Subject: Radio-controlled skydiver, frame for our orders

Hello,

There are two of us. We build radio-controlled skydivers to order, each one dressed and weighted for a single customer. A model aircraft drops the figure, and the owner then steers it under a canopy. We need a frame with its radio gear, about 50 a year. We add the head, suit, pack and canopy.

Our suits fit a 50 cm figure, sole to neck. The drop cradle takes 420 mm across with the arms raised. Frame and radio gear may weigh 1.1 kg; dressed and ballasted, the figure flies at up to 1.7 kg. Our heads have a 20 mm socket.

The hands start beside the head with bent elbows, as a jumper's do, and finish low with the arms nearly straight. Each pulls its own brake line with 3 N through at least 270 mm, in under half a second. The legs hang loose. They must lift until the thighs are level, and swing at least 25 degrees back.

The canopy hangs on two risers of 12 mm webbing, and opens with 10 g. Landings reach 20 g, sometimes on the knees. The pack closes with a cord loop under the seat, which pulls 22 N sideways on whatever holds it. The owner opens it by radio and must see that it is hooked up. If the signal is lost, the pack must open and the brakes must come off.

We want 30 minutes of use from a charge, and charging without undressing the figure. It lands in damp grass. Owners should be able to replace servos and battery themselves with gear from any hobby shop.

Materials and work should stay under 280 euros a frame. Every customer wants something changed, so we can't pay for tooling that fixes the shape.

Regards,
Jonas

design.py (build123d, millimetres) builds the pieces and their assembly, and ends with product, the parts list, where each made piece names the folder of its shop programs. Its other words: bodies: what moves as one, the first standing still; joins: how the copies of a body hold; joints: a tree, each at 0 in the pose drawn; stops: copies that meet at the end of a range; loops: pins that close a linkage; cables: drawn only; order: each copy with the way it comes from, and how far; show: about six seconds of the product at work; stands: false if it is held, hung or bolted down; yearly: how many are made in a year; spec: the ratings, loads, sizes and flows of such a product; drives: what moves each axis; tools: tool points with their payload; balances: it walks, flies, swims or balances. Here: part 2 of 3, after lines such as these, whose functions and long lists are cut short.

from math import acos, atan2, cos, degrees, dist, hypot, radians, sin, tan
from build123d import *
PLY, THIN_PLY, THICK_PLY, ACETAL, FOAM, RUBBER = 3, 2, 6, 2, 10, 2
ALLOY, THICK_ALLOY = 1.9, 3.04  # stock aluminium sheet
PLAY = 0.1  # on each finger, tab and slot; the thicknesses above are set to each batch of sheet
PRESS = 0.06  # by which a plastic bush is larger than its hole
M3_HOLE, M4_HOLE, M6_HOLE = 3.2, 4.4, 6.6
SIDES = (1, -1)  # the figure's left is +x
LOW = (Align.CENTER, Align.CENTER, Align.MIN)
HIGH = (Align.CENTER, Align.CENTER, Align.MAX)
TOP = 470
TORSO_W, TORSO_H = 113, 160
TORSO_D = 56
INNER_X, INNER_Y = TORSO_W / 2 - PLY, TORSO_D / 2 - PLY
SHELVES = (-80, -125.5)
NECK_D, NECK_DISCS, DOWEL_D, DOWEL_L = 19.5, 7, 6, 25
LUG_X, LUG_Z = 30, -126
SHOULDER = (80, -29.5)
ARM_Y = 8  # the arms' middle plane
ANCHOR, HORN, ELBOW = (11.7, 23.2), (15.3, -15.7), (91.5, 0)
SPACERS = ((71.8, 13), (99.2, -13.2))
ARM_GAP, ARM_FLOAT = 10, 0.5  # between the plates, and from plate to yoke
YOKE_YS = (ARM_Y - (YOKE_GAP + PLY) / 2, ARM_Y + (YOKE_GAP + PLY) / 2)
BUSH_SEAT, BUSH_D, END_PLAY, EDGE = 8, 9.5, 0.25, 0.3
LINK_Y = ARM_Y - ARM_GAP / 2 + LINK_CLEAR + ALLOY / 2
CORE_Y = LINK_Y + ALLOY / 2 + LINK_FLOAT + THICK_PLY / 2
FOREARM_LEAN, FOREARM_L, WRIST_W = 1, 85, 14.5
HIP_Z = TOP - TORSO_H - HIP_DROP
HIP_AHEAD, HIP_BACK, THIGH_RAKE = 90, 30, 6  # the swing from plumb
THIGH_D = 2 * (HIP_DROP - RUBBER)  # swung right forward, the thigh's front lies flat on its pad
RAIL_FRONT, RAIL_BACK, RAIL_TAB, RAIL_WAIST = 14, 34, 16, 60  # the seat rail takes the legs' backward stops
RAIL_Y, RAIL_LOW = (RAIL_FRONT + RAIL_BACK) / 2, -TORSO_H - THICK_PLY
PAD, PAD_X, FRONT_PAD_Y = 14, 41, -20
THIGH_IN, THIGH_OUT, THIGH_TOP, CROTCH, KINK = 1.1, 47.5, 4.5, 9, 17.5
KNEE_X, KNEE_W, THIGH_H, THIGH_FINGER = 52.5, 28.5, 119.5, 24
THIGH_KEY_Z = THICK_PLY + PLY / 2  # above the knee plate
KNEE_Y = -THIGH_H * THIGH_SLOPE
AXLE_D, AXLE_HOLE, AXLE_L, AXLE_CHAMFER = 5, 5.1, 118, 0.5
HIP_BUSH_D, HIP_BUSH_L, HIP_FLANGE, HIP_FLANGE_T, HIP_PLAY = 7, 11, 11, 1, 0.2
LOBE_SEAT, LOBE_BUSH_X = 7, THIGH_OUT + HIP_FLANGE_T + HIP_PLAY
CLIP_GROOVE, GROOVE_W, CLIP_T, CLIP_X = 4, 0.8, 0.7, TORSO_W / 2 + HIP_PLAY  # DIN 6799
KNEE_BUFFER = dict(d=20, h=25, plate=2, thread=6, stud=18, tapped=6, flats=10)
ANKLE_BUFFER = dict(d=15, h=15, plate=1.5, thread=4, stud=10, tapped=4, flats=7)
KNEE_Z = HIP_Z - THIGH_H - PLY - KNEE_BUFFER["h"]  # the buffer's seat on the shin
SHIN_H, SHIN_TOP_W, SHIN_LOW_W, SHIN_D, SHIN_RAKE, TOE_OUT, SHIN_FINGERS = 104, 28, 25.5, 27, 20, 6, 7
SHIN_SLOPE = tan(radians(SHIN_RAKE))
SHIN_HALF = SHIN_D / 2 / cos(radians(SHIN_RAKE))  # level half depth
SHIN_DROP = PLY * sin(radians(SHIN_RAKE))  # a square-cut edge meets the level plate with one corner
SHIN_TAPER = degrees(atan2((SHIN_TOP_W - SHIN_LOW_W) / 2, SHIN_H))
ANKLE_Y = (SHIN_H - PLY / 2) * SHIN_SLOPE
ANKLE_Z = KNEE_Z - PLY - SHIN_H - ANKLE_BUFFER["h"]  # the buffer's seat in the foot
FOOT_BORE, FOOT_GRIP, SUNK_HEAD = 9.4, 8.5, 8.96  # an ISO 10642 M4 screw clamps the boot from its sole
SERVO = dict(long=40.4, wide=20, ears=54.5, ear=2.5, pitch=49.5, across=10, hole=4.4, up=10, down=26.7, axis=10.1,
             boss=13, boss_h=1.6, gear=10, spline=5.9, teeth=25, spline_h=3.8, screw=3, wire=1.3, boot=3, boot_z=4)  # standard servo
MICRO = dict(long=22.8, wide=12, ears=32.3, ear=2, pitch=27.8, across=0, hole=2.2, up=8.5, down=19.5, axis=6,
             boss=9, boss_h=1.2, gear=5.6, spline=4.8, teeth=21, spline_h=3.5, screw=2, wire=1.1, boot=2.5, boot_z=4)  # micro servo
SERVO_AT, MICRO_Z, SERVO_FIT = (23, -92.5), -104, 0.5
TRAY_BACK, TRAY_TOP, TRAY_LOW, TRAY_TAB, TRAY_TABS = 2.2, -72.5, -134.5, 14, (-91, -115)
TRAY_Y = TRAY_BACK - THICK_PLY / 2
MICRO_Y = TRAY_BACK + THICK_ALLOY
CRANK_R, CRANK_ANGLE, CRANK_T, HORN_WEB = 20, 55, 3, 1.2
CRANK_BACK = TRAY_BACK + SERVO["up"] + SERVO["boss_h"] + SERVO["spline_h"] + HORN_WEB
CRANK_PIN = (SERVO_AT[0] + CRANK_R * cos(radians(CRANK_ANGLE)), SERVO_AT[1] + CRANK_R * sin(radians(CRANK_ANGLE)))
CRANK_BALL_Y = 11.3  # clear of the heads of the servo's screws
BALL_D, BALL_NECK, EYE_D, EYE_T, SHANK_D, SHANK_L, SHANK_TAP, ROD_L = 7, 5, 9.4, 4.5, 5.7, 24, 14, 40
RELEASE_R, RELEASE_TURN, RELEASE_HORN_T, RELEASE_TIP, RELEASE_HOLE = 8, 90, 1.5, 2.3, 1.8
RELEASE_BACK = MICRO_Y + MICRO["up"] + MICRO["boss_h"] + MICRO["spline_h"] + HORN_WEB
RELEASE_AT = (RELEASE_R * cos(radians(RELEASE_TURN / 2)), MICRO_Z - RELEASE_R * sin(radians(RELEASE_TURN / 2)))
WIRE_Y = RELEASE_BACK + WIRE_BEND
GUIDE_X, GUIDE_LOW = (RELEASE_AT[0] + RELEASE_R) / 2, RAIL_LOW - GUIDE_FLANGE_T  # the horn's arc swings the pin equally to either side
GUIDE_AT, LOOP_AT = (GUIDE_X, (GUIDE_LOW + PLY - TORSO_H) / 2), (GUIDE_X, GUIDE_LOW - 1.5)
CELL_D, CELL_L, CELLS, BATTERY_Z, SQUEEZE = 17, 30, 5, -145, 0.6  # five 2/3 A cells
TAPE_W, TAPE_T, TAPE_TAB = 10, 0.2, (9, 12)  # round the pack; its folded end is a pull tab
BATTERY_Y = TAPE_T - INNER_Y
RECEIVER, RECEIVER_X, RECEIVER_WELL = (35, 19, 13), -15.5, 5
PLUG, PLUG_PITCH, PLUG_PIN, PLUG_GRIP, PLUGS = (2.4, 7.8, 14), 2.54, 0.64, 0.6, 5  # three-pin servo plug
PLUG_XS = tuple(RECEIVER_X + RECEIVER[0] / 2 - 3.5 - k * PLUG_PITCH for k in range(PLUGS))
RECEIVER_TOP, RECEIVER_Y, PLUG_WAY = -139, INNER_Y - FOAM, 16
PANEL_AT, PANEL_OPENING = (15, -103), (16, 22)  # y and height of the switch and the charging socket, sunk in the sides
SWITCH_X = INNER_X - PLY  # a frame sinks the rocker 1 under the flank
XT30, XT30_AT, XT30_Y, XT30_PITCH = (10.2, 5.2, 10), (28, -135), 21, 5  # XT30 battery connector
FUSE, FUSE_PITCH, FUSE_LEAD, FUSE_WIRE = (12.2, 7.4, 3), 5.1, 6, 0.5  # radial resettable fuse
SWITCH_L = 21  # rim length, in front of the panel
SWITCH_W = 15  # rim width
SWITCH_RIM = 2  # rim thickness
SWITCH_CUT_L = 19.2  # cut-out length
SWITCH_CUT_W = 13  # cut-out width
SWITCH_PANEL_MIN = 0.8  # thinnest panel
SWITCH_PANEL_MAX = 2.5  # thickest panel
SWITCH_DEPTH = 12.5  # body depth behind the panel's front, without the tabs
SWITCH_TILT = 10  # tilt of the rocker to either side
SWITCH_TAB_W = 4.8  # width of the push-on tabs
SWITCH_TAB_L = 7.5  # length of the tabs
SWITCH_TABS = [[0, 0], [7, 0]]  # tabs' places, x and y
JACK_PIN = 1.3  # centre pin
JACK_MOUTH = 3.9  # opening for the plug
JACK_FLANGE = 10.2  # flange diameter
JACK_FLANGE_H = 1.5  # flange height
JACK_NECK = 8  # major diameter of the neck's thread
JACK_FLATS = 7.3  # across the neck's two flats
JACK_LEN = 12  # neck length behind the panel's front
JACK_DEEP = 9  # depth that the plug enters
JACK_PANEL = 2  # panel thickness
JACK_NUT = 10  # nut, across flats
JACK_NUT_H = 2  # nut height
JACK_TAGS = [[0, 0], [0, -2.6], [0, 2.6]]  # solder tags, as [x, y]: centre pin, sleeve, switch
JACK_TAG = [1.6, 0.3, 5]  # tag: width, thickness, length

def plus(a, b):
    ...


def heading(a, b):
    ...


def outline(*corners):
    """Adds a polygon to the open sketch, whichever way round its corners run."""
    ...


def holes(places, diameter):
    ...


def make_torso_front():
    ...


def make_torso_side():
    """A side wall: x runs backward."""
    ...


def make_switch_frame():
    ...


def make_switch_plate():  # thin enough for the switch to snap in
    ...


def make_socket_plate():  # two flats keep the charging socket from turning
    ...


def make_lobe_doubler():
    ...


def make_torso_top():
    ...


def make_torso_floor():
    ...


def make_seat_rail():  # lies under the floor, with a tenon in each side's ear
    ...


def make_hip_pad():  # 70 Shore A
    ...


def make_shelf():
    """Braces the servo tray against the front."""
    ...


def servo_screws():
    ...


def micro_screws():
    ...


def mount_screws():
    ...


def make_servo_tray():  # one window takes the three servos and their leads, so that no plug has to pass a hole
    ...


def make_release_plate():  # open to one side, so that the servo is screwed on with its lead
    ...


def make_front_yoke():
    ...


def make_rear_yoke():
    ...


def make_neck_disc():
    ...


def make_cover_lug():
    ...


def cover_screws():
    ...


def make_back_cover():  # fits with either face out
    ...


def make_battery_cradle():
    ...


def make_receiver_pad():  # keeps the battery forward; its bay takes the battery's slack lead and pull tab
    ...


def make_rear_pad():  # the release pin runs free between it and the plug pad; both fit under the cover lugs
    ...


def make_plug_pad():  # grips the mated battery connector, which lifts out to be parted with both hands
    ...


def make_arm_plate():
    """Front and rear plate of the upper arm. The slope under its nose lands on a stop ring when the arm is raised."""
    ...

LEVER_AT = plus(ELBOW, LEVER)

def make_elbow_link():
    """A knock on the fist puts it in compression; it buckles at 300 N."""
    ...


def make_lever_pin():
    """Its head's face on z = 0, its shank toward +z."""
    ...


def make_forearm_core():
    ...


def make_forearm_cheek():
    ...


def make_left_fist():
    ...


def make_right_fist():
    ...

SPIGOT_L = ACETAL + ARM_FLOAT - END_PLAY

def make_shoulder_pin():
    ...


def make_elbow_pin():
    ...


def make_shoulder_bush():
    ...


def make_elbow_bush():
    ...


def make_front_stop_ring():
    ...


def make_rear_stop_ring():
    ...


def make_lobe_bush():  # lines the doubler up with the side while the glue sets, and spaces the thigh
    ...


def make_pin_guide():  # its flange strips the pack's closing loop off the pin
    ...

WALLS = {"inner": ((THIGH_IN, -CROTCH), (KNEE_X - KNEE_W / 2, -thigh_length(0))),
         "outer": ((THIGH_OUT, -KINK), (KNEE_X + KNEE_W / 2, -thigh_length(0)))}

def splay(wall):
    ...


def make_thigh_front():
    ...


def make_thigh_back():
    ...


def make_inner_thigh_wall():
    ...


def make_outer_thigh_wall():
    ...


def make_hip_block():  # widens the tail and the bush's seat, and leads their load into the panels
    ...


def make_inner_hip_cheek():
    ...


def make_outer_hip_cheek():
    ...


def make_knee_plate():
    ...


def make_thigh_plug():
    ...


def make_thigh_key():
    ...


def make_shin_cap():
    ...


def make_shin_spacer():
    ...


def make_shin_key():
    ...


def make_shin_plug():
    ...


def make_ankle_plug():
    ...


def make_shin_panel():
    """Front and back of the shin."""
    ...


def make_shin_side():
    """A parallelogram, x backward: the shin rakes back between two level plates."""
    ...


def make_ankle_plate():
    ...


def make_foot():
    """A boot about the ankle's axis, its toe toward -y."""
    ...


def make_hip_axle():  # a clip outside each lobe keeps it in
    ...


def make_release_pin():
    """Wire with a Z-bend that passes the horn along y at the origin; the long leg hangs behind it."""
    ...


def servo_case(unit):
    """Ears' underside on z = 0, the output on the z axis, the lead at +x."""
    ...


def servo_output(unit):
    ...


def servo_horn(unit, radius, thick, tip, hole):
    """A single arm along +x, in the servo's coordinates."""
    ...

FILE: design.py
def make_ball_link():
    with BuildPart() as link:
        Cylinder(EYE_D / 2, EYE_T)
        with BuildSketch():
            outline((0, 0), (SHANK_L, 0), (SHANK_L, SHANK_D / 2), (EYE_D, SHANK_D / 2), (EYE_D / 2, EYE_T / 2 - 0.1), (0, EYE_T / 2 - 0.1))
        revolve(axis=Axis.X)
        Sphere(BALL_D / 2 + 0.03, mode=Mode.SUBTRACT)
        with Locations(Plane.YZ.offset(SHANK_L)):
            Hole(1.5, SHANK_TAP)
    return link.part


def link_ball(below, above):
    with BuildPart() as ball:
        Sphere(BALL_D / 2)
        with Locations((0, 0, -below)):
            Cylinder(BALL_NECK / 2, below + above, align=LOW)
        Cylinder(1.5, 4 * ARM_GAP, mode=Mode.SUBTRACT)
    return ball.part


def buffer_stud(size):
    """A buffer's lower plate on z = 0, its stud toward -z."""
    with BuildPart() as plate:
        Cylinder(size["thread"] / 2, size["stud"], align=HIGH)
        chamfer(plate.edges().group_by(Axis.Z)[0], 0.12 * size["thread"])
        Cylinder(size["d"] / 2 - 0.3, size["plate"], align=LOW)
    return plate.part


def buffer_socket(size):
    """A buffer's upper plate, with a closed, tapped bush that is buried in the rubber."""
    with BuildPart() as plate:
        with Locations((0, 0, size["h"])):
            Cylinder(size["d"] / 2 - 0.3, size["plate"], align=HIGH)
            Cylinder(0.78 * size["thread"], size["tapped"] + 1, align=HIGH)
            Cylinder(size["thread"] / 2, size["tapped"], align=HIGH, mode=Mode.SUBTRACT)
    return plate.part


def buffer_rubber(size):
    with BuildPart() as rubber:
        with Locations((0, 0, size["h"] / 2)):
            Cylinder(size["d"] / 2, size["h"] - 2 * size["plate"])
        with Locations((0, 0, size["h"])):
            Cylinder(0.78 * size["thread"] + 0.02, size["tapped"] + 1.02, align=HIGH, mode=Mode.SUBTRACT)
    return rubber.part


def make_hip_bush():
    with BuildPart() as bush:
        Cylinder((HIP_BUSH_D + PRESS) / 2, HIP_BUSH_L - HIP_FLANGE_T, align=HIGH)
        chamfer(bush.edges().group_by(Axis.Z)[0], 0.4)
        Cylinder(HIP_FLANGE / 2, HIP_FLANGE_T, align=LOW)
        Cylinder(AXLE_D / 2 + 0.03, 3 * HIP_BUSH_L, mode=Mode.SUBTRACT)  # E10 once it is pressed in
        chamfer(bush.edges().filter_by(GeomType.CIRCLE).group_by(SortBy.RADIUS)[0], EDGE)
    return bush.part


def make_dowel():
    with BuildPart() as dowel:
        Cylinder(DOWEL_D / 2, DOWEL_L - 1, align=LOW)  # trimmed flush with the neck
        chamfer(dowel.edges().group_by(Axis.Z)[0], 1)
    return dowel.part


def make_battery():
    with BuildPart() as pack:
        with BuildSketch():
            SlotOverall(CELLS * CELL_D, CELL_D)
            with GridLocations(CELL_D, CELL_D + 7, CELLS - 1, 2):  # the sleeve sinks between the cells
                Circle(4.5, mode=Mode.SUBTRACT)
        extrude(amount=CELL_L)
    return pack.part


def make_battery_tape():
    """A band round one cell, x along it; its ends are stuck together, and folded down behind the pack."""
    back, top = CELL_L / 2 + TAPE_T, CELL_D / 2 + TAPE_T
    with BuildPart() as tape:
        with BuildSketch():
            Rectangle(2 * back, 2 * top)
            Rectangle(CELL_L, CELL_D, mode=Mode.SUBTRACT)
            with Locations((back + TAPE_TAB[0], top)):
                Rectangle(TAPE_TAB[0], 2 * TAPE_T, align=Align.MAX)
                Rectangle(2 * TAPE_T, TAPE_TAB[1], align=Align.MAX)
        extrude(amount=TAPE_W)
    return tape.part


def make_charging_fuse():
    """One lead's tip at the origin; the leads run along +x to the body. The other is cut short, away from the socket's tags."""
    with BuildPart() as fuse:
        with Locations((FUSE_LEAD + FUSE[0] / 2, -FUSE_PITCH / 2)):
            Box(*FUSE)
        fillet(fuse.edges(), 1)
        for y, length in ((0, FUSE_LEAD), (-FUSE_PITCH, FUSE_LEAD / 2)):
            with Locations(Plane.YZ.offset(FUSE_LEAD + 1) * Pos(y, 0)):
                Cylinder(FUSE_WIRE / 2, length + 1, align=HIGH)
    return fuse.part


def make_receiver():
    """Its top on z = 0, with a keyed well and three pins for each plug."""
    places = [(x - RECEIVER_X, 0, 0) for x in PLUG_XS]
    with BuildPart() as receiver:
        Box(*RECEIVER, align=HIGH)
        fillet(receiver.edges().filter_by(Axis.Z), 1)
        with Locations(*places):
            Box(PLUG_PITCH + PLAY, PLUG[1] + PLAY, RECEIVER_WELL, align=HIGH, mode=Mode.SUBTRACT)
            with Locations((0, PLUG[1] / 2, 0)):
                Box(0.9, 2.1, RECEIVER_WELL, align=HIGH, mode=Mode.SUBTRACT)
            with GridLocations(1, PLUG_PITCH, 1, 3):
                Box(PLUG_PIN, PLUG_PIN, RECEIVER_WELL, align=HIGH)
        with Locations((-RECEIVER[0] / 4, RECEIVER[1] / 4, 0)):
            Hole(1.5, 0.6)  # bind button
    return receiver.part


def make_servo_plug():
    with BuildPart() as plug:
        Box(*PLUG, align=LOW)
        with Locations((0, PLUG[1] / 2, 0)):
            Box(0.8, 2, PLUG[2] / 2, align=LOW)  # key
        with GridLocations(1, PLUG_PITCH, 1, 3):
            Box(PLUG_GRIP, PLUG_GRIP, RECEIVER_WELL + 1, align=LOW, mode=Mode.SUBTRACT)
    return plug.part


def xt30_section(inset=0):
    with BuildSketch(mode=Mode.PRIVATE) as section:
        Rectangle(XT30[0] - 2 * inset, XT30[1] - 2 * inset)
        chamfer(section.vertices().group_by(Axis.X)[-1], 1.2)  # key
    return section.sketch


def make_battery_socket():
    with BuildPart() as socket:
        extrude(xt30_section(), amount=XT30[2])
        extrude(xt30_section(0.6), amount=5, mode=Mode.SUBTRACT)
        with Locations((0, 0, XT30[2])):
            with GridLocations(XT30_PITCH, 1, 2, 1):
                Cylinder(1, 2, align=LOW)
    return socket.part


def make_battery_plug():
    with BuildPart() as plug:
        extrude(xt30_section(0.6 - PRESS / 4), amount=5)
        extrude(xt30_section(0.1), amount=-6)
        with Locations((0, 0, -6)):
            with GridLocations(XT30_PITCH, 1, 2, 1):
                Cylinder(1, 2, align=HIGH)
    return plug.part


def make_switch_housing():
    with BuildPart() as housing:
        with Locations((0, 0, SWITCH_RIM / 2)):
            Box(SWITCH_L, SWITCH_W, SWITCH_RIM)
        fillet(housing.edges().filter_by(Axis.Z), 1)
        chamfer(housing.faces().sort_by(Axis.Z)[-1].edges(), 0.5)
        with Locations((0, 0, -SWITCH_DEPTH / 2)):
            Box(SWITCH_CUT_L - 0.3, SWITCH_CUT_W - 0.3, SWITCH_DEPTH)
        with BuildSketch(Plane.XZ):  # snap wedges at both ends; their slopes take every panel thickness
            end = SWITCH_CUT_L / 2 - 0.2
            Polygon((end, -SWITCH_PANEL_MIN), (end + 0.75, -SWITCH_PANEL_MAX - 0.4), (end, -SWITCH_DEPTH * 0.65), align=None)
            mirror(about=Plane.YZ)
        extrude(amount=SWITCH_CUT_W * 0.22, both=True)
        with Locations((0, 0, -2.5 - SWITCH_L / 10)):  # well for the rocker
            Box(SWITCH_CUT_L - 2.3, SWITCH_CUT_W - 1.7, SWITCH_L, align=(Align.CENTER, Align.CENTER, Align.MIN), mode=Mode.SUBTRACT)
        with Locations(Location((0, 0, SWITCH_RIM / 2), (90, 0, 0))):
            Cylinder(0.65, SWITCH_CUT_W - 0.8, mode=Mode.SUBTRACT)  # the rocker's pivots snap in here
        with Locations(*[(x, y, -SWITCH_DEPTH - SWITCH_TAB_L / 2) for x, y in SWITCH_TABS]):
            Box(0.8, SWITCH_TAB_W, SWITCH_TAB_L)
        with Locations(*[Location((x, y, -SWITCH_DEPTH - SWITCH_TAB_L * 0.6), (0, 90, 0)) for x, y in SWITCH_TABS]):
            Cylinder(SWITCH_TAB_W / 7, 2, mode=Mode.SUBTRACT)
    return housing.part


def make_switch_rocker():
    r, slope = SWITCH_CUT_L / 2 - 1.3, tan(radians(SWITCH_TILT))
    top = SWITCH_RIM / 2 + 0.3  # height of the V's bottom above the pivot
    with BuildPart() as level:
        with BuildSketch(Plane.XZ):
            Circle(r)
            Polygon((0, top), (r, top + r * slope), (r, -2), (-r, -2), (-r, top + r * slope), align=None, mode=Mode.INTERSECT)
        extrude(amount=SWITCH_CUT_W / 2 - 1, both=True)
        with Locations(Location((0, 0, 0), (90, 0, 0))):
            Cylinder(0.6, SWITCH_CUT_W - 0.9)
        with BuildSketch(Plane(Location((0.55 * r, 0, top + 0.55 * r * slope), (0, -SWITCH_TILT, 0)))):
            Rectangle(r * 0.4, 0.6)  # I: on
        extrude(amount=-0.2, mode=Mode.SUBTRACT)
        with BuildSketch(Plane(Location((-0.55 * r, 0, top + 0.55 * r * slope), (0, SWITCH_TILT, 0)))):
            Circle(r * 0.2)  # O: off
            Circle(r * 0.2 - 0.5, mode=Mode.SUBTRACT)
        extrude(amount=-0.2, mode=Mode.SUBTRACT)
    with BuildPart() as rocker:  # off, its O end pressed
        with Locations(Location((0, 0, SWITCH_RIM / 2), (0, -SWITCH_TILT, 0))):
            add(level.part)
    return rocker.part


def make_jack_body():
    with BuildPart() as body:
        Cylinder(JACK_NECK / 2, JACK_LEN, align=(Align.CENTER, Align.CENTER, Align.MAX))
        Box(JACK_NECK, JACK_FLATS, 2 * JACK_LEN, mode=Mode.INTERSECT)  # two flats keep it from turning
        Cylinder(JACK_FLANGE / 2, JACK_FLANGE_H, align=(Align.CENTER, Align.CENTER, Align.MIN))
        chamfer(body.edges().group_by(Axis.Z)[-1], 0.5)
        with Locations((0, 0, JACK_FLANGE_H)):
            Cylinder(JACK_MOUTH / 2, JACK_DEEP, align=(Align.CENTER, Align.CENTER, Align.MAX), mode=Mode.SUBTRACT)
    return body.part


def make_jack_metal():
    wide, thick, long = JACK_TAG
    with BuildPart() as metal:
        with Locations((0, 0, JACK_FLANGE_H - JACK_DEEP)):
            Cylinder(JACK_PIN / 2, JACK_DEEP - 1, align=(Align.CENTER, Align.CENTER, Align.MIN))
        fillet(metal.edges().group_by(Axis.Z)[-1], 0.3 * JACK_PIN)
        for x, y in JACK_TAGS:
            with Locations((x, y, -JACK_LEN - long / 2)):
                Box(wide, thick, long)
            with Locations(Location((x, y, -JACK_LEN - 0.65 * long), (90, 0, 0))):
                Cylinder(0.28 * wide, 2, mode=Mode.SUBTRACT)  # wire eye
    return metal.part


def make_jack_nut():
    with BuildPart() as nut:
        with BuildSketch(Plane.XY.offset(-JACK_PANEL)):
            RegularPolygon(JACK_NUT / 2, 6, major_radius=False, rotation=30)
            Circle(JACK_NECK / 2 + 0.02, mode=Mode.SUBTRACT)
        extrude(amount=-JACK_NUT_H)
    return nut.part


# Standard fasteners. Head diameter, head height and key, by standard and thread.
HEADS = {("ISO4762", 4): (7, 4, 3), ("ISO4762", 6): (10, 6, 5), ("ISO7380", 4): (7.6, 2.2, 2.5), ("ISO7380", 3): (5.7, 1.65, 2),
         ("ISO7045", 2): (4, 1.6, 0), ("TAPPING", 2.9): (5.5, 2.4, 0)}


def screw(standard, thread, length):
    head, high, key = HEADS[standard, thread]
    point = 0.8 * thread if standard == "TAPPING" else 0.12 * thread
    tip = 0.1 * thread if standard == "TAPPING" else thread / 2 - point
    with BuildPart() as part:
        with BuildSketch(Plane.XZ):
            with BuildLine():
                Polyline((0, high), (0, -length), (tip, -length), (thread / 2, point - length), (thread / 2, 0), (head / 2, 0))
                if standard == "ISO4762":
                    Polyline((head / 2, 0), (head / 2, 0.9 * high), (0.45 * head, high), (0, high))
                else:
                    rim, crown = (0.15 * high, 0.26 * head) if key else (0.45 * high, 0.28 * head)
                    Line((head / 2, 0), (head / 2, rim))
                    RadiusArc((head / 2, rim), (crown, high), -0.55 * head)
                    Line((crown, high), (0, high))
            make_face()
        revolve(axis=Axis.Z)
        with BuildSketch(Plane.XY.offset(high)):
            if key:
                RegularPolygon(key / 2, 6, major_radius=False)
            else:
                Rectangle(0.5 * head, 0.12 * head)
                Rectangle(0.12 * head, 0.5 * head)
        extrude(amount=-0.6 * high, mode=Mode.SUBTRACT)
    return part.part


def sunk_screw(thread, length, head, key):
    """Its head's face on z = 0."""
    cone = (head - thread) / 2
    with BuildPart() as part:
        Cylinder(thread / 2, length, align=HIGH)
        chamfer(part.edges().group_by(Axis.Z)[0], 0.1 * thread)
        Cone(thread / 2, head / 2, cone, align=HIGH)
        with BuildSketch():
            RegularPolygon(key / 2, 6, major_radius=False)
        extrude(amount=-0.7 * cone, mode=Mode.SUBTRACT)
    return part.part


def nut(thread, flats, high, collar=0):
    with BuildPart() as part:
        with BuildSketch():
            RegularPolygon(flats / 2, 6, major_radius=False)
        extrude(amount=high)
        if collar:
            Cylinder(0.47 * flats, high + collar, align=LOW)
            fillet(part.edges().group_by(Axis.Z)[-1], 0.3 * collar)
        Cylinder(thread / 2, high + collar, align=LOW, mode=Mode.SUBTRACT)
    return part.part


def washer(bore, outside, thick):
    with BuildPart() as part:
        with BuildSketch():
            Circle(outside / 2)
            holes([(0, 0)], bore)
        extrude(amount=thick)
    return part.part


def spring_washer(bore, outside, thick):
    """Pressed flat."""
    ring = washer(bore, outside, thick)
    with BuildPart() as part:
        add(ring)
        with Locations(Location((outside / 2, 0, thick / 2), (30, 0, 0))):
            Box(outside / 2, 0.3, 4 * thick, mode=Mode.SUBTRACT)
    return part.part


def make_pushrod():
    with BuildPart() as rod:
        Cylinder(1.5, ROD_L, align=HIGH)
    return rod.part


def make_e_clip():
    with BuildPart() as clip:
        with BuildSketch():
            Circle(4.5)
            holes([(0, 0)], CLIP_GROOVE)
            Polygon((0, -1.7), (1.2, -1.7), (5, -2.6), (5, 2.6), (1.2, 1.7), (0, 1.7), align=None, mode=Mode.SUBTRACT)
        extrude(amount=CLIP_T)
    return clip.part


# ================================================================ places
def upright(x, y, z, thick, side=1, angle=0):
    """A flat piece that faces the front, its middle at y; turned over for side -1."""
    return Plane((side * x, y + side * thick / 2, z), (side * cos(radians(angle)), 0, sin(radians(angle))), (0, -side, 0)).location


def edgewise(x, z=0, y=0, thick=PLY):
    """A plywood piece that faces the side, its middle at x."""
    return Plane((x - thick / 2, y, z), (0, 1, 0), (1, 0, 0)).location


def along_y(side, point, y, way, angle=0):
    """A round piece at a point of the torso's front view, its z axis toward way * y."""
    return Plane((side * point[0], y, TOP + point[1]), (side * cos(radians(angle)), 0, sin(radians(angle))), (0, way, 0)).location


def along_x(x, y, z, way, x_dir=(0, 0, 1)):
    return Plane((x, y, z), x_dir, (way, 0, 0)).location


def on_arm(point):
    return plus(SHOULDER, point)


def spot(side, point, y):
    return [side * point[0], y, TOP + point[1]]


def rod_place(side, share, way=1):
    """At a share of the way from the servo's ball to the arm's; x runs along the pushrod, outward for way 1."""
    start, end = Vector(spot(side, CRANK_PIN, CRANK_BALL_Y)), Vector(spot(side, on_arm(HORN), ARM_Y))
    along = (end - start).normalized()
    return Plane(start + (end - start) * share, along * way, Vector(0, 1, 0) - along * along.Y).location


def forearm(side):
    return Location(spot(side, on_arm(ELBOW), CORE_Y), (0, side * FOREARM_LEAN, 0))


def wall_place(side, wall):
    (x, z), inward = WALLS[wall][0], 1 if wall == "inner" else -1
    return THIGH * Location((side * x, 0, z), (0, -side * splay(wall), 0)) * edgewise(side * inward * PLY / 2)


def knee(side, z=0):
    """On the knee buffer's axis, z above its seat on the shin."""
    return Location((side * KNEE_X, KNEE_Y, KNEE_Z + z))


def shin(side):
    """Under the shin's cap, turned toe out."""
    return knee(side, -PLY) * Rot(0, 0, side * TOE_OUT)


def ankle(side, z=0):
    """On the ankle buffer's axis, z above its seat in the foot."""
    return shin(side) * Pos(0, ANKLE_Y, z - SHIN_H - ANKLE_BUFFER["h"])


THIGH = Location((0, 0, HIP_Z), (-THIGH_RAKE, 0, 0))
FLIP = Rot(180, 0, 0)
PLATE_FRONT, PLATE_BACK = ARM_Y - ARM_GAP / 2 - ACETAL, ARM_Y + ARM_GAP / 2 + ACETAL
YOKE_FRONT, YOKE_BACK = YOKE_YS[0] - PLY / 2, YOKE_YS[1] + PLY / 2
STANDOFF = CRANK_BACK - CRANK_T - CRANK_BALL_Y
SWITCH = along_x(SWITCH_X, PANEL_AT[0], TOP + PANEL_AT[1], 1, (0, 0, -1))
JACK = along_x(-INNER_X, PANEL_AT[0], TOP + PANEL_AT[1], -1, (0, -1, 0))
SHIN_FACES = (SHIN_DROP * SHIN_SLOPE - SHIN_HALF, SHIN_DROP * SHIN_SLOPE + SHIN_HALF - PLY / cos(radians(SHIN_RAKE)))
KNEE_H, ANKLE_H = KNEE_BUFFER["h"], ANKLE_BUFFER["h"]
SHOULDER_BOLTS = (SHOULDER, on_arm(ANCHOR))
KNEE_GRIP = KNEE_H + 2 * PLY + THICK_PLY  # top of the thigh's key
KNEE_WASHER = 1.6  # the plain and the spring washer
PADS = ((RAIL_BACK - PAD / 2, RAIL_LOW), (FRONT_PAD_Y, -TORSO_H))
RELEASE_PIN = Location(spot(1, RELEASE_AT, RELEASE_BACK - RELEASE_HORN_T / 2), (0, -90 - heading(RELEASE_AT, GUIDE_AT), 0))
XT30_PLACE = Location(spot(1, XT30_AT, XT30_Y))
TAG_X = JACK_LEN + JACK_TAG[2] - INNER_X
FUSE_AT = (TAG_X - JACK_TAG[2] / 2, PANEL_AT[0] + (JACK_TAG[0] - FUSE_WIRE) / 2, PANEL_AT[1] + (JACK_TAG[1] + FUSE_WIRE) / 2)  # on the centre tag

if __name__ == "__main__":
    torso_side, doubler, shelf, disc, lug = make_torso_side(), make_lobe_doubler(), make_shelf(), make_neck_disc(), make_cover_lug()
    cradle, plug, hip_pad, lobe_bush = make_battery_cradle(), make_servo_plug(), make_hip_pad(), make_lobe_bush()
    plate, link, core, cheek = make_arm_plate(), make_elbow_link(), make_forearm_core(), make_forearm_cheek()
    shoulder_pin, elbow_pin, shoulder_bush, elbow_bush = make_shoulder_pin(), make_elbow_pin(), make_shoulder_bush(), make_elbow_bush()
    front_ring, rear_ring, spacer, lever_pin = make_front_stop_ring(), make_rear_stop_ring(), washer(M3_HOLE, 6, ARM_GAP), make_lever_pin()
    thigh_front, thigh_back, inner_wall, outer_wall = make_thigh_front(), make_thigh_back(), make_inner_thigh_wall(), make_outer_thigh_wall()
    inner_cheek, outer_cheek, hip_block, hip_bush, clip = make_inner_hip_cheek(), make_outer_hip_cheek(), make_hip_block(), make_hip_bush(), make_e_clip()
    knee_plate, thigh_plug, thigh_key = make_knee_plate(), make_thigh_plug(), make_thigh_key()
    shin_cap, shin_spacer, shin_key, shin_plug = make_shin_cap(), make_shin_spacer(), make_shin_key(), make_shin_plug()
    shin_panel, shin_side, ankle_plate, ankle_plug, foot = make_shin_panel(), make_shin_side(), make_ankle_plate(), make_ankle_plug(), make_foot()
    knee_stud, knee_rubber, knee_socket = buffer_stud(KNEE_BUFFER), buffer_rubber(KNEE_BUFFER), buffer_socket(KNEE_BUFFER)
    ankle_stud, ankle_rubber, ankle_socket = buffer_stud(ANKLE_BUFFER), buffer_rubber(ANKLE_BUFFER), buffer_socket(ANKLE_BUFFER)
    case, output, crank = servo_case(SERVO), servo_output(SERVO), servo_horn(SERVO, CRANK_R, CRANK_T, 3.5, M3_HOLE)
    ball_link, arm_ball, crank_ball, rod = make_ball_link(), link_ball(ARM_GAP / 2, ARM_GAP / 2), link_ball(3, STANDOFF), make_pushrod()
    shoulder_bolt, elbow_bolt, arm_bolt = screw("ISO4762", 4, 30), screw("ISO7380", 4, 20), screw("ISO7380", 3, 20)
    horn_screw, ball_screw, wood_screw, micro_screw = screw("ISO7380", 3, 5), screw("ISO7380", 3, 10), screw("TAPPING", 2.9, 9.5), screw("ISO7045", 2, 5)
    knee_screw, foot_screw = screw("ISO4762", 6, 20), sunk_screw(4, 12, SUNK_HEAD, 2.5)
    rod_nut, nut3, nut4, ankle_nut, knee_nut = nut(3, 5.5, 2.4), nut(3, 5.5, 2.4, 1.6), nut(4, 7, 3.2, 1.8), nut(4, 7, 3.2), nut(6, 10, 5.2)
    washer3, washer4, washer6, lock_washer = washer(3.2, 7, 0.5), washer(4.3, 9, 0.8), washer(6.4, 12, KNEE_WASHER), spring_washer(6.7, 9.9, KNEE_WASHER)
    assembly = Compound(children=[
        upright(0, -INNER_Y - PLY / 2, TOP, PLY) * make_torso_front(),  # Torso front-1
        *[edgewise(s * (INNER_X + PLY / 2), TOP) * torso_side for s in SIDES],  # Torso side
        edgewise(SWITCH_X + PLY / 2, TOP + PANEL_AT[1], PANEL_AT[0]) * make_switch_frame(),  # Switch frame-1
        edgewise(SWITCH_X - THIN_PLY / 2, TOP + PANEL_AT[1], PANEL_AT[0], THIN_PLY) * make_switch_plate(),  # Switch plate-1
        edgewise(THIN_PLY / 2 - INNER_X, TOP + PANEL_AT[1], PANEL_AT[0], THIN_PLY) * make_socket_plate(),  # Socket plate-1
        *[edgewise(s * (INNER_X - PLY / 2), HIP_Z) * doubler for s in SIDES],  # Lobe doubler
        *[along_x(s * LOBE_BUSH_X, 0, HIP_Z, s) * lobe_bush for s in SIDES],  # Lobe bush
        Location((0, 0, TOP - PLY)) * make_torso_top(),  # Torso top-1
        Location((0, 0, TOP - TORSO_H)) * make_torso_floor(),  # Torso floor-1
        Location((0, 0, TOP + RAIL_LOW)) * make_seat_rail(),  # Seat rail-1
        *[Location((s * PAD_X, y, TOP + z - RUBBER)) * hip_pad for s in SIDES for y, z in PADS],  # Hip pad
        *[Location((0, 0, TOP + z - PLY / 2)) * shelf for z in SHELVES],  # Shelf
        upright(0, TRAY_Y, TOP, THICK_PLY) * make_servo_tray(),  # Servo tray-1
        upright(0, YOKE_YS[0], TOP, PLY) * make_front_yoke(),  # Front yoke-1
        upright(0, YOKE_YS[1], TOP, PLY) * make_rear_yoke(),  # Rear yoke-1
        Location((0, 0, TOP - PLY)) * make_dowel(),  # Neck dowel-1
        *[Location((0, 0, TOP + k * PLY)) * disc for k in range(NECK_DISCS)],  # Neck disc
        *[upright(LUG_X, INNER_Y - THICK_PLY / 2, TOP - PLY, THICK_PLY, s, -90) * lug for s in SIDES],  # Cover lug
        *[upright(INNER_X, INNER_Y - THICK_PLY / 2, TOP + LUG_Z, THICK_PLY, s, 180) * lug for s in SIDES],  # Cover lug
        upright(0, INNER_Y + PLY / 2, TOP, PLY) * make_back_cover(),  # Back cover-1
        *[along_y(1, p, TORSO_D / 2, 1) * wood_screw for p in cover_screws()],  # Cover screw

        *[upright(SHOULDER[0], ARM_Y + k * (ARM_GAP + ACETAL) / 2, TOP + SHOULDER[1], ACETAL, s) * plate for s in SIDES for k in (-1, 1)],  # Arm plate
        *[along_y(s, SHOULDER, ARM_Y - ARM_GAP / 2 - SPIGOT_L, 1) * shoulder_bush for s in SIDES],  # Shoulder bush
        *[along_y(s, p, YOKE_FRONT, 1) * shoulder_pin for s in SIDES for p in SHOULDER_BOLTS],  # Shoulder pin
        *[along_y(s, on_arm(ANCHOR), YOKE_FRONT + PLY, 1) * front_ring for s in SIDES],  # Front stop ring
        *[along_y(s, on_arm(ANCHOR), YOKE_BACK - PLY, -1) * rear_ring for s in SIDES],  # Rear stop ring
        *[along_y(s, p, YOKE_FRONT, -1) * shoulder_bolt for s in SIDES for p in SHOULDER_BOLTS],  # Shoulder bolt
        *[along_y(s, p, YOKE_BACK, 1) * washer4 for s in SIDES for p in SHOULDER_BOLTS],  # Shoulder washer
        *[along_y(s, p, YOKE_BACK + 0.8, 1) * nut4 for s in SIDES for p in SHOULDER_BOLTS],  # Shoulder nut
        *[along_y(s, on_arm(p), ARM_Y - ARM_GAP / 2, 1) * spacer for s in SIDES for p in SPACERS],  # Arm spacer
        *[along_y(s, on_arm(p), PLATE_FRONT, -1) * arm_bolt for s in SIDES for p in SPACERS],  # Spacer bolt
        *[along_y(s, on_arm(p), PLATE_BACK, 1) * nut3 for s in SIDES for p in SPACERS],  # Spacer nut
        *[along_y(s, on_arm(ELBOW), PLATE_FRONT, 1) * elbow_pin for s in SIDES],  # Elbow pin
        *[along_y(s, on_arm(ELBOW), PLATE_FRONT, -1) * elbow_bolt for s in SIDES],  # Elbow bolt
        *[along_y(s, on_arm(ELBOW), PLATE_BACK, 1) * nut4 for s in SIDES],  # Elbow nut
        *[along_y(s, on_arm(ELBOW), ARM_Y - ARM_GAP / 2 + END_PLAY, 1) * elbow_bush for s in SIDES],  # Elbow bush
        *[forearm(s) * upright(0, 0, 0, THICK_PLY, s) * core for s in SIDES],  # Forearm core
        *[forearm(s) * upright(0, -k * (THICK_PLY + PLY) / 2, 0, PLY, k) * cheek for s in SIDES for k in SIDES],  # Forearm cheek
        forearm(1) * Pos(0, 0, FOREARM_L) * make_left_fist(),  # Left fist-1
        forearm(-1) * Pos(0, 0, FOREARM_L) * make_right_fist(),  # Right fist-1
        *[along_y(s, on_arm(LEVER_AT), LINK_Y - ALLOY / 2, 1) * lever_pin for s in SIDES],  # Lever pin
        *[along_y(s, on_arm(ANCHOR), LINK_Y + ALLOY / 2, -1, heading(ANCHOR, LEVER_AT)) * link for s in SIDES],  # Elbow link

        *[along_y(s, SERVO_AT, TRAY_BACK, 1, 90) * case for s in SIDES],  # Arm servo
        *[along_y(s, SERVO_AT, TRAY_BACK, 1, CRANK_ANGLE) * output for s in SIDES],  # Arm servo output
        *[along_y(1, p, TRAY_BACK + SERVO["ear"], 1) * washer3 for p in servo_screws()],  # Servo washer
        *[along_y(1, p, TRAY_BACK + SERVO["ear"] + 0.5, 1) * wood_screw for p in servo_screws()],  # Servo screw
        *[along_y(s, SERVO_AT, TRAY_BACK, 1, CRANK_ANGLE) * crank for s in SIDES],  # Servo horn
        *[along_y(s, SERVO_AT, CRANK_BACK, 1) * horn_screw for s in SIDES],  # Horn screw
        *[along_y(s, CRANK_PIN, CRANK_BALL_Y, 1) * crank_ball for s in SIDES],  # Horn ball
        *[along_y(s, CRANK_PIN, CRANK_BACK, 1) * ball_screw for s in SIDES],  # Horn ball screw
        *[rod_place(s, 0) * ball_link for s in SIDES],  # Inner ball link
        *[rod_place(s, 0.5) * Location((ROD_L / 2, 0, 0), (0, 90, 0)) * rod for s in SIDES],  # Pushrod
        *[rod_place(s, *end) * Location((SHANK_L, 0, 0), (0, 90, 0)) * rod_nut for s in SIDES for end in ((0, 1), (1, -1))],  # Pushrod nut
        *[rod_place(s, 1, -1) * ball_link for s in SIDES],  # Outer ball link
        *[along_y(s, on_arm(HORN), ARM_Y, 1) * arm_ball for s in SIDES],  # Arm ball
        *[along_y(s, on_arm(HORN), PLATE_FRONT, -1) * washer3 for s in SIDES],  # Arm ball washer
        *[along_y(s, on_arm(HORN), PLATE_FRONT - 0.5, -1) * arm_bolt for s in SIDES],  # Arm ball bolt
        *[along_y(s, on_arm(HORN), PLATE_BACK, 1) * nut3 for s in SIDES],  # Arm ball nut

        upright(0, MICRO_Y - THICK_ALLOY / 2, TOP, THICK_ALLOY) * make_release_plate(),  # Release plate-1
        *[along_y(1, p, MICRO_Y, 1) * wood_screw for p in mount_screws()],  # Release plate screw
        along_y(1, (0, MICRO_Z), MICRO_Y, 1, -90) * servo_case(MICRO),  # Release servo-1
        along_y(1, (0, MICRO_Z), MICRO_Y, 1, -RELEASE_TURN / 2) * servo_output(MICRO),  # Release servo output-1
        along_y(1, (0, MICRO_Z), MICRO_Y, 1, -RELEASE_TURN / 2) * servo_horn(MICRO, RELEASE_R, RELEASE_HORN_T, RELEASE_TIP, RELEASE_HOLE),  # Release horn-1
        along_y(1, (0, MICRO_Z), RELEASE_BACK, 1) * screw("ISO7045", 2, 4),  # Release horn screw-1
        *[along_y(1, p, MICRO_Y + MICRO["ear"], 1) * micro_screw for p in micro_screws()],  # Release servo screw
        RELEASE_PIN * make_release_pin(),  # Release pin-1
        Location((GUIDE_X, WIRE_Y, TOP + GUIDE_LOW)) * make_pin_guide(),  # Pin guide-1

        *[upright(0, -INNER_Y + (k + 0.5) * FOAM, TOP, FOAM) * cradle for k in range(2)],  # Battery cradle
        along_y(1, (0, BATTERY_Z), BATTERY_Y, 1) * make_battery(),  # Battery-1
        edgewise(CELL_D, TOP + BATTERY_Z, BATTERY_Y + CELL_L / 2, TAPE_W) * make_battery_tape(),  # Battery tape-1

        upright(0, RECEIVER_Y - FOAM / 2, TOP, FOAM) * make_receiver_pad(),  # Receiver pad-1
        upright(0, RECEIVER_Y + FOAM / 2, TOP, FOAM) * make_rear_pad(),  # Rear pad-1
        upright(0, RECEIVER_Y + FOAM / 2, TOP, FOAM) * make_plug_pad(),  # Plug pad-1
        Location((RECEIVER_X, RECEIVER_Y, TOP + RECEIVER_TOP)) * make_receiver(),  # Receiver-1
        *[Location((x, RECEIVER_Y, TOP + RECEIVER_TOP - RECEIVER_WELL)) * plug for x in PLUG_XS],  # Servo plug
        XT30_PLACE * make_battery_socket(),  # Battery socket-1
        XT30_PLACE * make_battery_plug(),  # Battery plug-1
        SWITCH * make_switch_housing(),  # Switch-1
        SWITCH * make_switch_rocker(),  # Switch rocker-1
        JACK * make_jack_body(),  # Charging socket-1
        JACK * make_jack_metal(),  # Charging socket contacts-1
        JACK * make_jack_nut(),  # Charging socket nut-1
        upright(*FUSE_AT[:2], TOP + FUSE_AT[2], 0) * make_charging_fuse(),  # Charging fuse-1

        along_x(0, 0, HIP_Z, 1) * make_hip_axle(),  # Hip axle-1
        *[along_x(s * CLIP_X, 0, HIP_Z, s) * clip for s in SIDES],  # Axle clip
        *[along_x(s * x, 0, HIP_Z, s * k) * hip_bush for s in SIDES for x, k in ((THIGH_IN, -1), (THIGH_OUT, 1))],  # Hip bush
        *[THIGH * upright(0, (PLY - THIGH_D) / 2, 0, PLY, s) * thigh_front for s in SIDES],  # Thigh front
        *[THIGH * upright(0, (THIGH_D - PLY) / 2, 0, PLY, s) * thigh_back for s in SIDES],  # Thigh back
        *[THIGH * edgewise(s * (THIGH_IN + PLY / 2)) * inner_cheek for s in SIDES],  # Inner hip cheek
        *[THIGH * edgewise(s * (THIGH_OUT - PLY / 2)) * outer_cheek for s in SIDES],  # Outer hip cheek
        *[THIGH * edgewise(s * (THIGH_OUT - PLY - THICK_PLY / 2), thick=THICK_PLY) * hip_block for s in SIDES],  # Hip block
        *[wall_place(s, "inner") * inner_wall for s in SIDES],  # Inner thigh wall
        *[wall_place(s, "outer") * outer_wall for s in SIDES],  # Outer thigh wall
        *[knee(s, KNEE_H) * knee_plate for s in SIDES],  # Knee plate
        *[knee(s, KNEE_H + PLY) * thigh_plug for s in SIDES],  # Thigh plug
        *[knee(s, KNEE_H + PLY + THIGH_KEY_Z) * Rot(0, 90 - s * 90, 0) * Pos(0, 0, -PLY / 2) * thigh_key for s in SIDES],  # Thigh key
        *[knee(s, KNEE_GRIP) * washer6 for s in SIDES],  # Knee washer
        *[knee(s, KNEE_GRIP + KNEE_WASHER) * lock_washer for s in SIDES],  # Knee spring washer
        *[knee(s, KNEE_GRIP + 2 * KNEE_WASHER) * knee_screw for s in SIDES],  # Knee screw
        *[knee(s) * knee_socket for s in SIDES],  # Knee socket
        *[knee(s) * knee_rubber for s in SIDES],  # Knee rubber
        *[knee(s) * knee_stud for s in SIDES],  # Knee stud
        *[shin(s) * shin_cap for s in SIDES],  # Shin cap
        *[shin(s) * Pos(0, 0, -PLY) * shin_spacer for s in SIDES],  # Shin spacer
        *[shin(s) * Pos(0, 0, -2 * PLY) * shin_key for s in SIDES],  # Shin key
        *[shin(s) * Pos(0, 0, -2 * PLY) * FLIP * knee_nut for s in SIDES],  # Knee nut
        *[shin(s) * Pos(0, 0, -3 * PLY) * shin_plug for s in SIDES],  # Shin plug
        *[shin(s) * Location((0, y, -SHIN_DROP), (SHIN_RAKE, 0, 0)) * upright(0, PLY / 2, 0, PLY) * shin_panel for s in SIDES for y in SHIN_FACES],  # Shin panel
        *[shin(s) * Location((k * SHIN_TOP_W / 2, 0, -0.03), (0, k * SHIN_TAPER, 0)) * edgewise(-k * PLY / 2) * shin_side for s in SIDES for k in SIDES],  # Shin side
        *[ankle(s, ANKLE_H) * ankle_plate for s in SIDES],  # Ankle plate
        *[ankle(s, ANKLE_H) * FLIP * ankle_stud for s in SIDES],  # Ankle stud
        *[ankle(s, ANKLE_H) * FLIP * ankle_rubber for s in SIDES],  # Ankle rubber
        *[ankle(s, ANKLE_H) * FLIP * ankle_socket for s in SIDES],  # Ankle socket
        *[ankle(s, ANKLE_H + PLY) * ankle_plug for s in SIDES],  # Ankle plug
        *[ankle(s, ANKLE_H + PLY) * ankle_nut for s in SIDES],  # Ankle nut
        *[ankle(s, -FOOT_GRIP) * FLIP * foot_screw for s in SIDES],  # Foot screw
        *[ankle(s, -ANKLE_Z) * foot for s in SIDES],  # Foot
    ])


# ================================================================ product
def made(name, material="plywood", finish="plywood", **more):
    return {name: {"folder": name.lower().replace(" ", "_"), "material": material, "finish": finish, **more}}


def bought(name, what, material, finish, grams, **more):
    return {name: {"bought": what, "material": material, "finish": finish, "grams": grams, **more}}


def thread(male, d, pitch, start, end):
    return [{"male": male, "d": d, "pitch": pitch, "from": start, "to": end}]


def output_thread(unit, pitch):
    top = unit["up"] + unit["boss_h"] + unit["spline_h"]
    return thread(False, unit["screw"], pitch, [0, 0, top], [0, 0, top - unit["spline_h"] - 1])


ARM_SERVO = "hobby servo standard 65 g, digital, 270 deg, 3.2 N m"
RELEASE_SERVO = "hobby servo micro 16 g, digital, metal gears, 0.38 N m"
INNER_LINK, OUTER_LINK = "ball link M3, nylon, with tapped stand-off ball", "ball link M3, nylon, with 10 mm wide ball"
KNEE_UNIT, ANKLE_UNIT = "rubber buffer mount 20 x 25 M6, stud 18 mm and tapped hole", "rubber buffer mount 15 x 15 M4, stud 10 mm and tapped hole"
SWITCH_UNIT = "rectangular rocker switch 21 x 15, cut-out 19.2 x 13, 1-pole, 10 A"
JACK_UNIT = "DC barrel socket, panel 3.5 x 1.35, M8, 12 V 1 A"
LINK_THREAD = thread(False, 3, 0.5, [SHANK_L, 0, 0], [SHANK_L - SHANK_TAP, 0, 0])
# Varnished once it is glued, cut edges included: some 20 g in all.
PLYWOOD = ("Torso front", "Torso side", "Switch frame", "Switch plate", "Socket plate", "Lobe doubler", "Torso top", "Torso floor", "Seat rail",
           "Shelf", "Servo tray", "Front yoke", "Rear yoke", "Cover lug", "Back cover", "Forearm core", "Forearm cheek", "Thigh front", "Thigh back",
           "Inner hip cheek", "Outer hip cheek", "Hip block", "Inner thigh wall", "Outer thigh wall", "Knee plate", "Thigh plug", "Thigh key",
           "Shin cap", "Shin spacer", "Shin key", "Shin plug", "Shin panel", "Shin side", "Ankle plate", "Ankle plug")
# The screws in horns, balls, buffers and the release servo's ears go in with thread locker. No engine shakes the servos, so they sit without grommets.
STANDARD = {"Cover screw": "TAPPING 2.9x9.5", "Servo screw": "TAPPING 2.9x9.5", "Release plate screw": "TAPPING 2.9x9.5", "Release servo screw": "ISO7045 M2x5",
            "Shoulder bolt": "ISO4762 M4x30", "Elbow bolt": "ISO7380 M4x20", "Spacer bolt": "ISO7380 M3x20", "Arm ball bolt": "ISO7380 M3x20",
            "Horn screw": "ISO7380 M3x5", "Horn ball screw": "ISO7380 M3x10", "Release horn screw": "ISO7045 M2x4",
            "Knee screw": "ISO4762 M6x20", "Knee washer": "ISO7089 M6", "Knee nut": "ISO4032 M6", "Foot screw": "ISO10642 M4x12", "Ankle nut": "ISO4032 M4",
            "Shoulder nut": "ISO10511 M4", "Elbow nut": "ISO10511 M4", "Spacer nut": "ISO10511 M3", "Arm ball nut": "ISO10511 M3",
            "Servo washer": "ISO7089 M3", "Arm ball washer": "ISO7089 M3", "Shoulder washer": "ISO7089 M4",
            "Axle clip": "DIN6799 4", "Pushrod": "ROD M3x40", "Pushrod nut": "ISO4032 M3"}
pieces = {name: {"bought": what, **({"finish": "stainless steel"} if "bolt" in name else {})} for name, what in STANDARD.items()}
for entry in (
    *[made(name) for name in PLYWOOD],
    made("Neck disc", finish="teak"),
    made("Arm plate", "acetal (POM)", "#141417 plastic"), made("Elbow link", "aluminium 6061-T6", "black anodised"),
    made("Left fist", "resin", "white plastic"), made("Right fist", "resin", "white plastic"), made("Foot", "PETG", "#f2661a plastic"),
    *[made(name, "foam", "dark grey foam") for name in ("Battery cradle", "Receiver pad", "Rear pad", "Plug pad")],
    made("Hip pad", "rubber", "black rubber"),
    *[made(name, "brass C360", "brass") for name in ("Shoulder bush", "Elbow bush", "Lever pin", "Pin guide")],
    *[made(name, "aluminium 6061-T6", "aluminium") for name in ("Front stop ring", "Rear stop ring", "Lobe bush", "Release plate")],
    *[made(name, "stainless steel 303", "stainless steel") for name in ("Shoulder pin", "Elbow pin", "Hip axle")],
    made("Release pin", "stainless spring steel 301", "stainless steel"),
    bought("Neck dowel", "wood dowel 6 x 25, beech", "beech", "beech", 0.5),
    bought("Arm spacer", "round spacer M3 x 10, bore 3.2, outside 6, nylon", "pa6", "black plastic", 0.23),
    bought("Knee spring washer", "spring lock washer M6, DIN 7980, square section, 6.1 x 9.9 x 1.6", "zinc steel", "zinc steel", 0.49),
    bought("Hip bush", "flanged plain bush 5 x 7 x 11, flange 11, plastic", "filled pa6 with solid lubricant", "dark grey plastic", 0.39),
    bought("Arm servo", ARM_SERVO, "pa6, glass-filled", "black plastic", 63.8),
    bought("Arm servo output", ARM_SERVO, "brass", "brass", 1.2, threads=output_thread(SERVO, 0.5)),
    bought("Servo horn", "servo horn 25 teeth, single arm 20 mm, aluminium", "aluminium", "#b0202a paint", 2),
    bought("Release servo", RELEASE_SERVO, "pa6, glass-filled", "black plastic", 15.1),
    bought("Release servo output", RELEASE_SERVO, "brass", "brass", 0.7, threads=output_thread(MICRO, 0.4)),
    bought("Release horn", "servo horn 21 teeth, single arm 8 mm", "pom", "white plastic", 0.3),
    bought("Inner ball link", INNER_LINK, "pa6", "black plastic", 0.7, threads=LINK_THREAD),
    bought("Horn ball", INNER_LINK, "steel", "nickel", 1.5, threads=thread(False, 3, 0.5, [0, 0, STANDOFF], [0, 0, -3])),
    bought("Outer ball link", OUTER_LINK, "pa6", "black plastic", 0.7, threads=LINK_THREAD),
    bought("Arm ball", OUTER_LINK, "steel", "nickel", 1.4),
    bought("Knee stud", KNEE_UNIT, "steel", "blackened steel", 8.6, threads=thread(True, 6, 1, [0, 0, 0], [0, 0, -KNEE_BUFFER["stud"]])),
    bought("Knee socket", KNEE_UNIT, "steel", "blackened steel", 5.8, threads=thread(False, 6, 1, [0, 0, KNEE_H], [0, 0, KNEE_H - KNEE_BUFFER["tapped"]])),
    bought("Knee rubber", KNEE_UNIT, "rubber, 55 shore a", "black rubber", 7.4, flexible=True),
    bought("Ankle stud", ANKLE_UNIT, "steel", "blackened steel", 2.9, threads=thread(True, 4, 0.7, [0, 0, 0], [0, 0, -ANKLE_BUFFER["stud"]])),
    bought("Ankle socket", ANKLE_UNIT, "steel", "blackened steel", 2.3, threads=thread(False, 4, 0.7, [0, 0, ANKLE_H], [0, 0, ANKLE_H - ANKLE_BUFFER["tapped"]])),
    bought("Ankle rubber", ANKLE_UNIT, "rubber, 55 shore a", "black rubber", 2.4, flexible=True),
    bought("Battery", "NiMH receiver battery 6 V 1600 mAh, five 2/3 A cells, with built-in resettable fuse 7.3 A", "steel", "#2a7a3c plastic", 115),
    bought("Battery tape", "filament tape, self-adhesive, 10 x 0.2, 140 long", "pet", "white plastic", 0.3, flexible=True),
    bought("Charging fuse", "resettable fuse, radial, 0.9 A hold, 1.8 A trip, 30 V", "epoxy", "yellow plastic", 0.4),
    bought("Receiver", "radio control receiver 2.4 GHz, 3 channels and two supply inputs, 4 to 8.4 V, with failsafe", "abs", "dark grey plastic", 7),
    bought("Servo plug", "servo plug, 3 pins at 2.54, keyed, 5 A peak", "pa66", "black plastic", 0.4),
    bought("Battery socket", "XT30 connector socket, 15 A", "pa66", "yellow plastic", 0.8),
    bought("Battery plug", "XT30 connector plug, 15 A", "pa66", "yellow plastic", 0.8),
    bought("Switch", SWITCH_UNIT, "pa66", "black plastic", 3), bought("Switch rocker", SWITCH_UNIT, "pa66", "black plastic", 1),
    bought("Charging socket", JACK_UNIT, "pa6, glass-filled", "black plastic", 0.79, threads=thread(True, JACK_NECK, 0.75, [0, 0, -JACK_LEN], [0, 0, 0])),
    bought("Charging socket contacts", JACK_UNIT, "brass, nickel-plated", "nickel", 0.18),
    bought("Charging socket nut", JACK_UNIT, "brass, nickel-plated", "nickel", 0.62,
           threads=thread(False, JACK_NECK, 0.75, [0, 0, -JACK_PANEL - JACK_NUT_H], [0, 0, -JACK_PANEL])),
):
    pieces.update(entry)

X, Y, Z = [1, 0, 0], [0, 1, 0], [0, 0, 1]


def against(way, sign=-1):
    return [sign * v for v in way]


def copies(name, count):
    return [f"{name}-{n + 1}" for n in range(count)]


def put(what, way=None, travel=40, **more):
    return {"put": [what] if isinstance(what, str) else what, **({"from": list(way), "travel": travel} if way else {}), **more}


def glued(copy, *others):
    return [[copy, other, "glue"] for other in others]


def hinge(name, on, moves, at, axis, **more):
    return {"name": name, "type": "hinge", "on": on, "moves": moves, "at": list(at), "axis": axis, **more}


def cable(d, colour, *points):
    """A wire in the torso: each point is x, y, height and the way it runs."""
    return {"d": d, "finish": f"{colour} plastic", "through": [["torso", [x, y, TOP + z], list(way)] for x, y, z, way in points]}


TORSO_SIDES, SHELF_COPIES, NECK = copies("Torso side", 2), copies("Shelf", 2), copies("Neck disc", NECK_DISCS)
bodies = {"torso": [], "release horn": ["Release servo output-1", "Release horn-1", "Release horn screw-1"],
          "release pin": ["Release pin-1"], "rocker": ["Switch rocker-1"]}
joints = [hinge("release", "torso", "release horn", spot(1, (0, MICRO_Z), RELEASE_BACK), against(Y), range=[0, RELEASE_TURN]),
          hinge("release pin", "release horn", "release pin", spot(1, RELEASE_AT, RELEASE_BACK - RELEASE_HORN_T / 2), Y),
          hinge("power switch", "torso", "rocker", (SWITCH * Pos(0, 0, SWITCH_RIM / 2)).position, Y, range=[0, 2 * SWITCH_TILT],
                holds_by=["Switch rocker-1", "Switch-1"])]
loops = [{"between": ["release pin", "torso"], "type": "slot", "at": spot(1, GUIDE_AT, WIRE_Y), "axis": Y, "along": list(RELEASE_PIN.z_axis.direction)}]
# Shut, the pin stands 9 out of its guide, under the seat. The pack's closing loop is drawn round the rail's edge and hooked over it by hand, in sight.
# At 22 N it drags on pin and guide with 12 N: 0.1 N m, a quarter of the servo's stall. Drawn, the tip is 2.2 inside the guide; no angle of the horn lifts it out.
drives = [{"joint": "release", "by": ["Release servo-1", "Release servo output-1"], "rated": 0.125, "peak": 0.38, "speed": 460}]
stops, tools = [], []
joins = [  # Plywood is glued with thickened epoxy, which fills the wedges beside square-cut edges.
    *glued("Torso front-1", *TORSO_SIDES, *SHELF_COPIES, "Torso top-1", "Torso floor-1"),
    *glued("Servo tray-1", *TORSO_SIDES, *SHELF_COPIES),
    *glued("Seat rail-1", "Torso floor-1", *TORSO_SIDES, *copies("Lobe doubler", 2)), *glued("Pin guide-1", "Seat rail-1", "Torso floor-1"),
    *glued("Switch frame-1", TORSO_SIDES[0], "Switch plate-1"), *glued("Socket plate-1", TORSO_SIDES[1]),
    *[join for side in TORSO_SIDES for join in glued(side, *SHELF_COPIES, "Torso top-1", "Torso floor-1", "Front yoke-1", "Rear yoke-1")],
    *glued("Torso top-1", "Front yoke-1", "Rear yoke-1", "Cover lug-1", "Cover lug-2", "Neck dowel-1", NECK[0]),
    *glued("Neck dowel-1", *NECK), *[[a, b, "glue"] for a, b in zip(NECK, NECK[1:])],
    *glued("Battery cradle-1", "Torso front-1", "Battery cradle-2"), *glued("Receiver pad-1", "Rear pad-1", "Plug pad-1"), *glued("Battery tape-1", "Battery-1"),
    ["Switch-1", "Switch plate-1", "snap"], *[[clip, "Hip axle-1", "snap"] for clip in copies("Axle clip", 2)],
    ["Charging fuse-1", "Charging socket contacts-1", "solder"],
    # The foam and the plugs' spring contacts grip lightly, and let go by hand
    ["Battery-1", "Battery cradle-1", "press"], ["Battery plug-1", "Battery socket-1", "press"], ["Battery plug-1", "Plug pad-1", "clamp"],
    *[[plug, "Receiver-1", "press"] for plug in copies("Servo plug", PLUGS)]]
order = [
    {"group": "seat", "steps": [put("Torso floor-1"), put("Seat rail-1", against(Z)), put("Pin guide-1", against(Z)), put(copies("Hip pad", 4), against(Z))]},
    *[{"group": f"side {n}", "steps": [put(f"Torso side-{n}"), put(f"Lobe doubler-{n}", way), put(f"Lobe bush-{n}", way)]} for n, way in ((1, against(X)), (2, X))],
    put("Torso front-1"), put(SHELF_COPIES, Y), put("Servo tray-1", Y), put("@seat", Y, 70), put("@side 1", X), put("@side 2", against(X)),
    put(["Front yoke-1", "Rear yoke-1"], Z, 80), put("Torso top-1", Z), put("Neck dowel-1", Z), *[put(disc, Z) for disc in NECK],
    *[put(c, Y, 60) for c in copies("Battery cradle", 2)],
    put(copies("Cover lug", 2), against(Z), 10), put("Cover lug-3", against(X), 10), put("Cover lug-4", X, 10),
    put("Switch frame-1", Y), put("Switch plate-1", Y), put("Socket plate-1", Y), put(["Switch-1", "Switch rocker-1"], X),
    put(["Charging socket-1", "Charging socket contacts-1"], against(X)), put("Charging socket nut-1", X, 16),
    *[put([f"Arm servo-{n}", f"Arm servo output-{n}"], path=[[-side * SERVO_AT[0], 0, 0], [0, 60, 0]]) for n, side in zip((1, 2), SIDES)],
    put(copies("Servo washer", 8), Y), put(copies("Servo screw", 8), Y), put("Charging fuse-1", Y),
    {"group": "release", "steps": [put("Release plate-1"), put(["Release servo-1", "Release servo output-1"], against(X)), put(copies("Release servo screw", 2), Y)]},
    put("@release", Y, 50), put(copies("Release plate screw", 2), Y)]
